Hand-over after the visit to the materials lab group.

They need a sample boat: an open tray that carries powder or small coupons into a laboratory tube furnace and back out. Their present ones shed particles into the samples or crack on the way out. They and their sister labs would take about 2,000 a year.

**Furnace.** The process tube is quartz, 50 mm outside, with a 44 mm bore and square-cut ends. The evenly heated middle is 110 mm long, and the whole tray must lie in it. Leave at least 20 mm free above the boat for gas.

**Load.** Up to 30 g of sample: either 15 mL of loose powder filled to 2 mm below the rim, or five 15 mm square coupons lying flat in a row. Melts must not leak.

**Handling.** They push and draw the boat with their own hook rod, tip up to 5 mm across, which drops in from above. A stuck boat gets a brief tug of up to 30 N. They also lift the full boat by the same point with tongs. It must stand on a bench without rocking.

**Heat.** 1000 °C for a day at a time, with short peaks at the furnace's limit of 1200 °C. The boat is drawn to the cool end within a minute.

**Surroundings.** Air, oxygen, nitrogen, argon or forming gas, down to 0.01 mbar. The boat must give no metal or alkali to the sample and trap no gas. Between runs it is soaked in dilute nitric or hydrochloric acid. They want to see the residue from the side.

**Weighing.** Boat and sample go on a 60 g balance, so the empty boat may weigh 25 g at most.

**Cost.** It is a consumable. We need a works cost under €30.

The designer's answer:

## What the boat has to survive

The sample is light; heat and handling set the design. I take four cases:

- **Sliding.** A boat of about 17 g with 30 g of sample weighs 0.047 × 9.81 = 0.46 N. With friction of up to 0.9 that takes 0.41 N to move on a flat surface, and up to about 0.5 N where two edges wedge in the round bore.
- **Stuck boat.** 30 N along the tube, brief and rare.
- **Lifting by the handle.** 0.46 N acting some 57 mm from the grip, or 26 N mm.
- **Drawing out hot.** The skin cools before the core and goes into tension.

## A material for heat, purity and sight

| Option | Result |
|---|---|
| Borosilicate glass | Softens near 820 °C |
| Nickel or steel | Gives metal and oxide to the sample; opaque |
| Dense alumina | Takes the heat, but hides the residue and cracks when cooled fast |
| Clear quartz glass | Pure, clear, usable at 1000 °C |

Cooling decides between the last two. For a 100 K difference between skin and core, stress is EαΔT/(1 − ν). Alumina gets 370,000 × 8×10⁻⁶ × 100 / 0.78 = 380 MPa. Quartz gets 72,000 × 0.55×10⁻⁶ × 100 / 0.83 = 5 MPa.

Quartz glass it is, for every piece, so that the joints can be melted into one glass. It breaks at about 48 MPa, and 6.8 MPa is the usual limit for lasting loads.

## A flat floor in a round tube

| Tray | Result |
|---|---|
| Half-round trough, 22 mm inside | A 15 mm coupon hangs on its edges, 3 mm above the bottom; the boat rolls on a bench |
| Tray ground from a solid block | About 22 of 30 cm³ is ground away; too dear for a consumable |
| Folded trough with two welded end plates | Flat floor, stock plate, little waste |

I take the third. The tray is 100 mm long, which leaves 5 mm at each end of the even zone for placing by hand. It is 25 mm wide and 12 mm high.

The outside corners along the floor are R4 and the wall is 1.5 mm, so the inside corners are R2.5 and a brush can reach them. The flat inside is 22 − 5 = 17 mm wide, enough for the coupons. Between the end walls it is 94 mm long, or 90 mm between the weld beads.

In the 44 mm bore the R4 corners bear on two lines, so the boat centres itself. The underside clears the bore by 2.1 mm at the middle, and 29.9 mm stays free above the tray at the middle, about 26 mm above the side walls.

## Thin sides, thick ends

The balance limits the walls. With 3 mm glass all round, the boat would weigh about 29 g. With a 1.5 mm trough it has 7.9 cm³ of glass, and 7.9 × 2.2 = 17 g.

The end wall that carries the handle is another matter. I treat it as a beam across the 22 mm inside width, 10.5 mm deep and loaded in the middle: 30 × 22 / 4 = 165 N mm. At 1.5 mm thick that gives 42 MPa, with almost no margin. At 3 mm it gives about 10 MPa.

The plain end doesn't carry the tug. It leads into the tube, though, and needs a generous outside radius so as not to chip on the square-cut mouth. A 3 mm plate takes R3. One end wall therefore serves both ends, which keeps the cost down: one plate size and one cut shape.

## Somewhere for the hook

| Handle | Result |
|---|---|
| Hole in the end wall | Only 2 mm of wall stands above the fill line; a 5 mm tip doesn't fit |
| Bail over the tray | Even a 6 mm opening under 3 mm rod leaves only 20.9 mm for gas, and the tug bends each foot with 30 × 7.5 / 2 = 113 N mm, or 42 MPa |
| Upright ring on the end | Its eye faces sideways, so a tip that drops in from above can't enter it |
| Flat ring on the end | The hook drops in from above; the pull is central |

The flat ring wins. Its eye is 8.5 mm, which leaves the largest hook tip 3.5 mm of play. Its middle is 9 mm above the underside, so the hook tip has 9.6 mm between the ring and the bore below it.

The rod is 3 mm. For a ring pulled across its diameter the largest moment is PR/π = 30 × 5.75 / π = 55 N mm. Divided by a section modulus of 2.65 mm³, that is 21 MPa. A 2 mm rod round the same eye would see 64 MPa and break.

When the full boat is lifted, two limbs share 26 N mm: 26 / 5.3 = 5 MPa. If the tongs hold the ring by one side, that limb may take it all: 26 / 2.65 = 10 MPa.

## A root without a notch

Glass breaks from notches, so the ring must not meet the wall at a sharp corner. The ring's centre lies 6.8 mm from the wall and its outer radius is 7.25 mm, so the rod is flattened by 0.45 mm where it meets the wall. An R1.5 flare of glass gathers round it and ends in an R0.3 toe that runs out tangent.

The foot is 12.5 × 4.8 mm. The end wall's flat is 19 mm wide and runs from 3 to 11.5 mm up; the foot covers 6.6 to 11.4 mm, just clear of the rim's rounding. I estimate about 16 MPa in the root's neck under the tug, still to be tested.

## Flame work at 2,000 a year

This volume suits burners and graphite fixtures; it doesn't pay for special tooling.

| Piece | Count | Material | Process | What it asks of the shape |
|---|---|---|---|---|
| Trough | 1 | Quartz glass, 1.5 mm plate | Sawn, folded twice under a line burner, annealed, rim eased | Straight parallel folds; inside radius of at least one wall |
| End wall | 2 | Quartz glass, 3 mm plate | Cut, edges eased on a wet belt, rounded in the flame after welding | The trough's outline; radius no larger than the plate |
| Pull ring | 1 | Quartz glass rod | Drawn down in the flame, wound round a graphite mandrel, closed | Centre-line radius of at least 1.5 rod diameters; here 1.9 |

No ready-made parts are bought, only plate and rod. The rim edges are R0.5 on both trough and end walls, so the rim runs round without a nick.

## Putting it together

1. Clean and etch the pieces, since oil and grit cloud quartz in the flame.
2. Weld an end wall to each end of the trough, rims level. Fuse the seams right through and flush outside. Inside, flow a bead of 1.5 mm quartz rod to R2.
3. Weld the ring to one end wall, level and centred.
4. Fire-polish the whole boat to heal scratches, anneal it, and check it for strain and leaks.
5. Clean and pack it.

## Check against the brief

| Target | Verdict |
|---|---|
| Whole tray in the 110 mm even zone | Met: 100 mm; only the ring may stick out |
| 20 mm free above the boat | Met: about 26 mm at the side walls, 29.9 mm at the middle |
| 15 mL, 2 mm below the rim | Met: 17 mL |
| Five 15 mm coupons in a row | Met: 75 mm needed, 90 × 17 mm flat |
| Hook tip up to 5 mm | Met: 8.5 mm eye |
| 30 N brief tug | To be tested, for the root's sake; by calculation 21 MPa in the ring and 10 MPa in the end wall, against 48 MPa |
| Lifting full | Met by calculation, as a brief load: 5 MPa on two limbs, about 10 MPa on one, against 48 MPa |
| Empty mass up to 25 g | Met: about 17 g |
| 1000 °C for a day | Met by the material, which bears 1100 °C in long runs |
| Peaks at 1200 °C | To be tested: this is about the annealing point, so long peaks would let the tray sag |
| Drawn out within a minute | To be tested |
| No leaks, no rocking | To be tested on each boat after annealing |
| Clean, clear, no trapped gas | Met: bare clear quartz, no closed hollow |
| Dilute nitric or hydrochloric acid | Met by the material |
| Under €30 | Not costed, which has to be done before release; stock plate, one end wall for both ends and no special tooling serve it |

I accept these weak spots:

- The 30 N tug is above the limit for lasting loads. By the ring's sum, pulls over about 10 N must stay brief and rare.
- The ring won't bear a hard knock or a hand's full force.
- Scratches lower the strength of every face.
- Fingerprints make hot quartz crystallise, so the boat is handled in gloves.
- Hydrofluoric acid and hot alkali attack it.

design.py (build123d, millimetres) builds the pieces and their assembly, and ends with product, the parts list, where each made piece names the folder of its shop programs. Its other words: joins: how the copies of a body hold; order: each copy with the way it comes from, and how far; part_of: the larger machine; carries: the load of its use; yearly: how many are made in a year; spec: the ratings, loads, sizes and flows of such a product.

FILE: design.py
"""Fused quartz sample boat with a pull ring, for a tube furnace."""
from build123d import *


# Tray. Its two long bottom edges slide in the 44 mm bore of a 50 mm furnace tube.
LENGTH = 100
WIDTH = 25
HEIGHT = 12
WALL = 1.5
END_WALL = 3  # takes the ring's pull; the plain end is as thick, to hold its outside radius
CORNER_R = 4  # outside, along the floor
RIM_R = 0.5  # edges of the rim, bevelled and then rounded by the fire polish

# Pull ring. Its eye takes the 3 to 5 mm tip of a hook rod.
ROD_D = 3
EYE_D = 8.5
RING_Z = 9
RING_OUT = 6.8  # from the end wall to the middle of the eye
ROOT_R = 1.5  # flare of the glass gathered at the root
ROOT_SINK = 0.15  # how far that flare settles into the soft wall
TOE_R = 0.3  # runs the flare out tangent to the wall

END_R = END_WALL  # outside, round the sides and floor at each end
SEAM_X = LENGTH / 2 - END_WALL  # butt seams, where the corners begin
RING_R = (EYE_D + ROD_D) / 2


def make_trough():
    """Floor and both side walls, folded hot from one plate."""
    with BuildPart() as trough:
        with BuildSketch(Plane.YZ) as section:
            Rectangle(WIDTH, HEIGHT, align=(Align.CENTER, Align.MIN))
            fillet(section.vertices().group_by(Axis.Y)[0], CORNER_R)
        extrude(amount=SEAM_X, both=True)
        top = trough.faces().sort_by(Axis.Z)[-1]
        offset(amount=-WALL, openings=[top, *trough.faces().filter_by(Axis.X)])
        fillet(trough.edges().filter_by(Axis.X).group_by(Axis.Z)[-1], RIM_R)
    return trough.part


def make_end_wall():
    """Flat plate with the trough's outline and rounded edges; it butts on the trough at x = 0."""
    with BuildPart() as end:
        with BuildSketch(Plane.YZ) as outline:
            Rectangle(WIDTH, HEIGHT, align=(Align.CENTER, Align.MIN))
            fillet(outline.vertices().group_by(Axis.Y)[0], CORNER_R)
        extrude(amount=END_WALL, both=True)
        fillet(end.edges().group_by(Axis.X)[-1].sort_by(Axis.Z)[:-1], END_R)
        # The rim is rounded with a stub of each side wall, so that it runs into the trough's without a nick
        Box(END_WALL, WIDTH - 2 * WALL, HEIGHT, align=(Align.MAX, Align.CENTER, Align.MIN), mode=Mode.SUBTRACT)
        fillet(end.edges().group_by(Axis.Z)[-1] - end.edges().group_by(Axis.X)[0], RIM_R)
        split(bisect_by=Plane.YZ)
    return end.part


def make_pull_ring():
    """Closed ring of round rod; its root flares and runs out tangent to the end wall."""
    wall = Plane.YZ.offset(-RING_OUT)
    with BuildPart() as ring:
        Torus(RING_R, ROD_D / 2)
        for depth, radius in ((ROOT_SINK, ROOT_R), (0, TOE_R)):
            with BuildSketch(wall.offset(-depth)):
                Rectangle(WIDTH, HEIGHT)
            extrude(amount=-END_WALL)
            wall_face = ring.faces().filter_by(Axis.X).sort_by(Axis.X)[-1]
            fillet(wall_face.inner_wires()[0].edges(), radius)
        split(bisect_by=wall)
    return ring.part


if __name__ == "__main__":
    trough, end_wall, pull_ring = make_trough(), make_end_wall(), make_pull_ring()
    assembly = Compound(children=[
        Location((0, 0, 0)) * trough,  # Trough-1
        Location((SEAM_X, 0, 0)) * end_wall,  # End wall-1
        Location((-SEAM_X, 0, 0), (0, 0, 180)) * end_wall,  # End wall-2
        Location((LENGTH / 2 + RING_OUT, 0, RING_Z)) * pull_ring,  # Pull ring-1
    ])

product = {
    "name": "Quartz furnace sample boat",
    "yearly": 2000,
    "pieces": {
        "Trough": {"folder": "trough", "material": "quartz glass", "finish": "clear"},
        "End wall": {"folder": "end_wall", "material": "quartz glass", "finish": "clear"},
        "Pull ring": {"folder": "pull_ring", "material": "quartz glass", "finish": "clear"},
    },
    # Oxyhydrogen torch welds on acid-cleaned glass, fused right through and flowed flush outside.
    # Inside, each end seam takes a bead of 1.5 mm quartz rod, flowed to R2; the bead is left undrawn
    "joins": [
        ["End wall-1", "Trough-1", "weld"],
        ["End wall-2", "Trough-1", "weld"],
        ["Pull ring-1", "End wall-1", "weld"],
    ],
    "order": [
        {"put": ["Trough-1"]},
        {"put": ["End wall-1"], "from": [1, 0, 0], "travel": 20},
        {"put": ["End wall-2"], "from": [-1, 0, 0], "travel": 20},
        {"put": ["Pull ring-1"], "from": [1, 0, 0], "travel": 20},
    ],
    "part_of": "tube furnace",  # a loose accessory that only lies in the tube
    "carries": [{"on": ["Trough-1"], "newtons": 0.3}],  # a 30 g sample
    "spec": {
        "size": [LENGTH + RING_OUT + RING_R + ROD_D / 2, WIDTH, HEIGHT],
        "grams": 17,
        "range_c": [20, 1200],  # 1100 for long runs
        "mbar": 0.01,
        "wetted": ["Trough-1", "End wall-1", "End wall-2", "Pull ring-1"],
        "meets": ["air", "O2", "N2", "Ar", "forming gas"],
        "mates": [["Trough-1", "furnace bore 44"], ["Pull ring-1", "hook rod 5"]],
        "loads": [{"on": "Pull ring-1", "newtons": 30, "way": [1, 0, 0]}],  # a tug on a stuck boat; sliding takes 0.5 N
    },
}
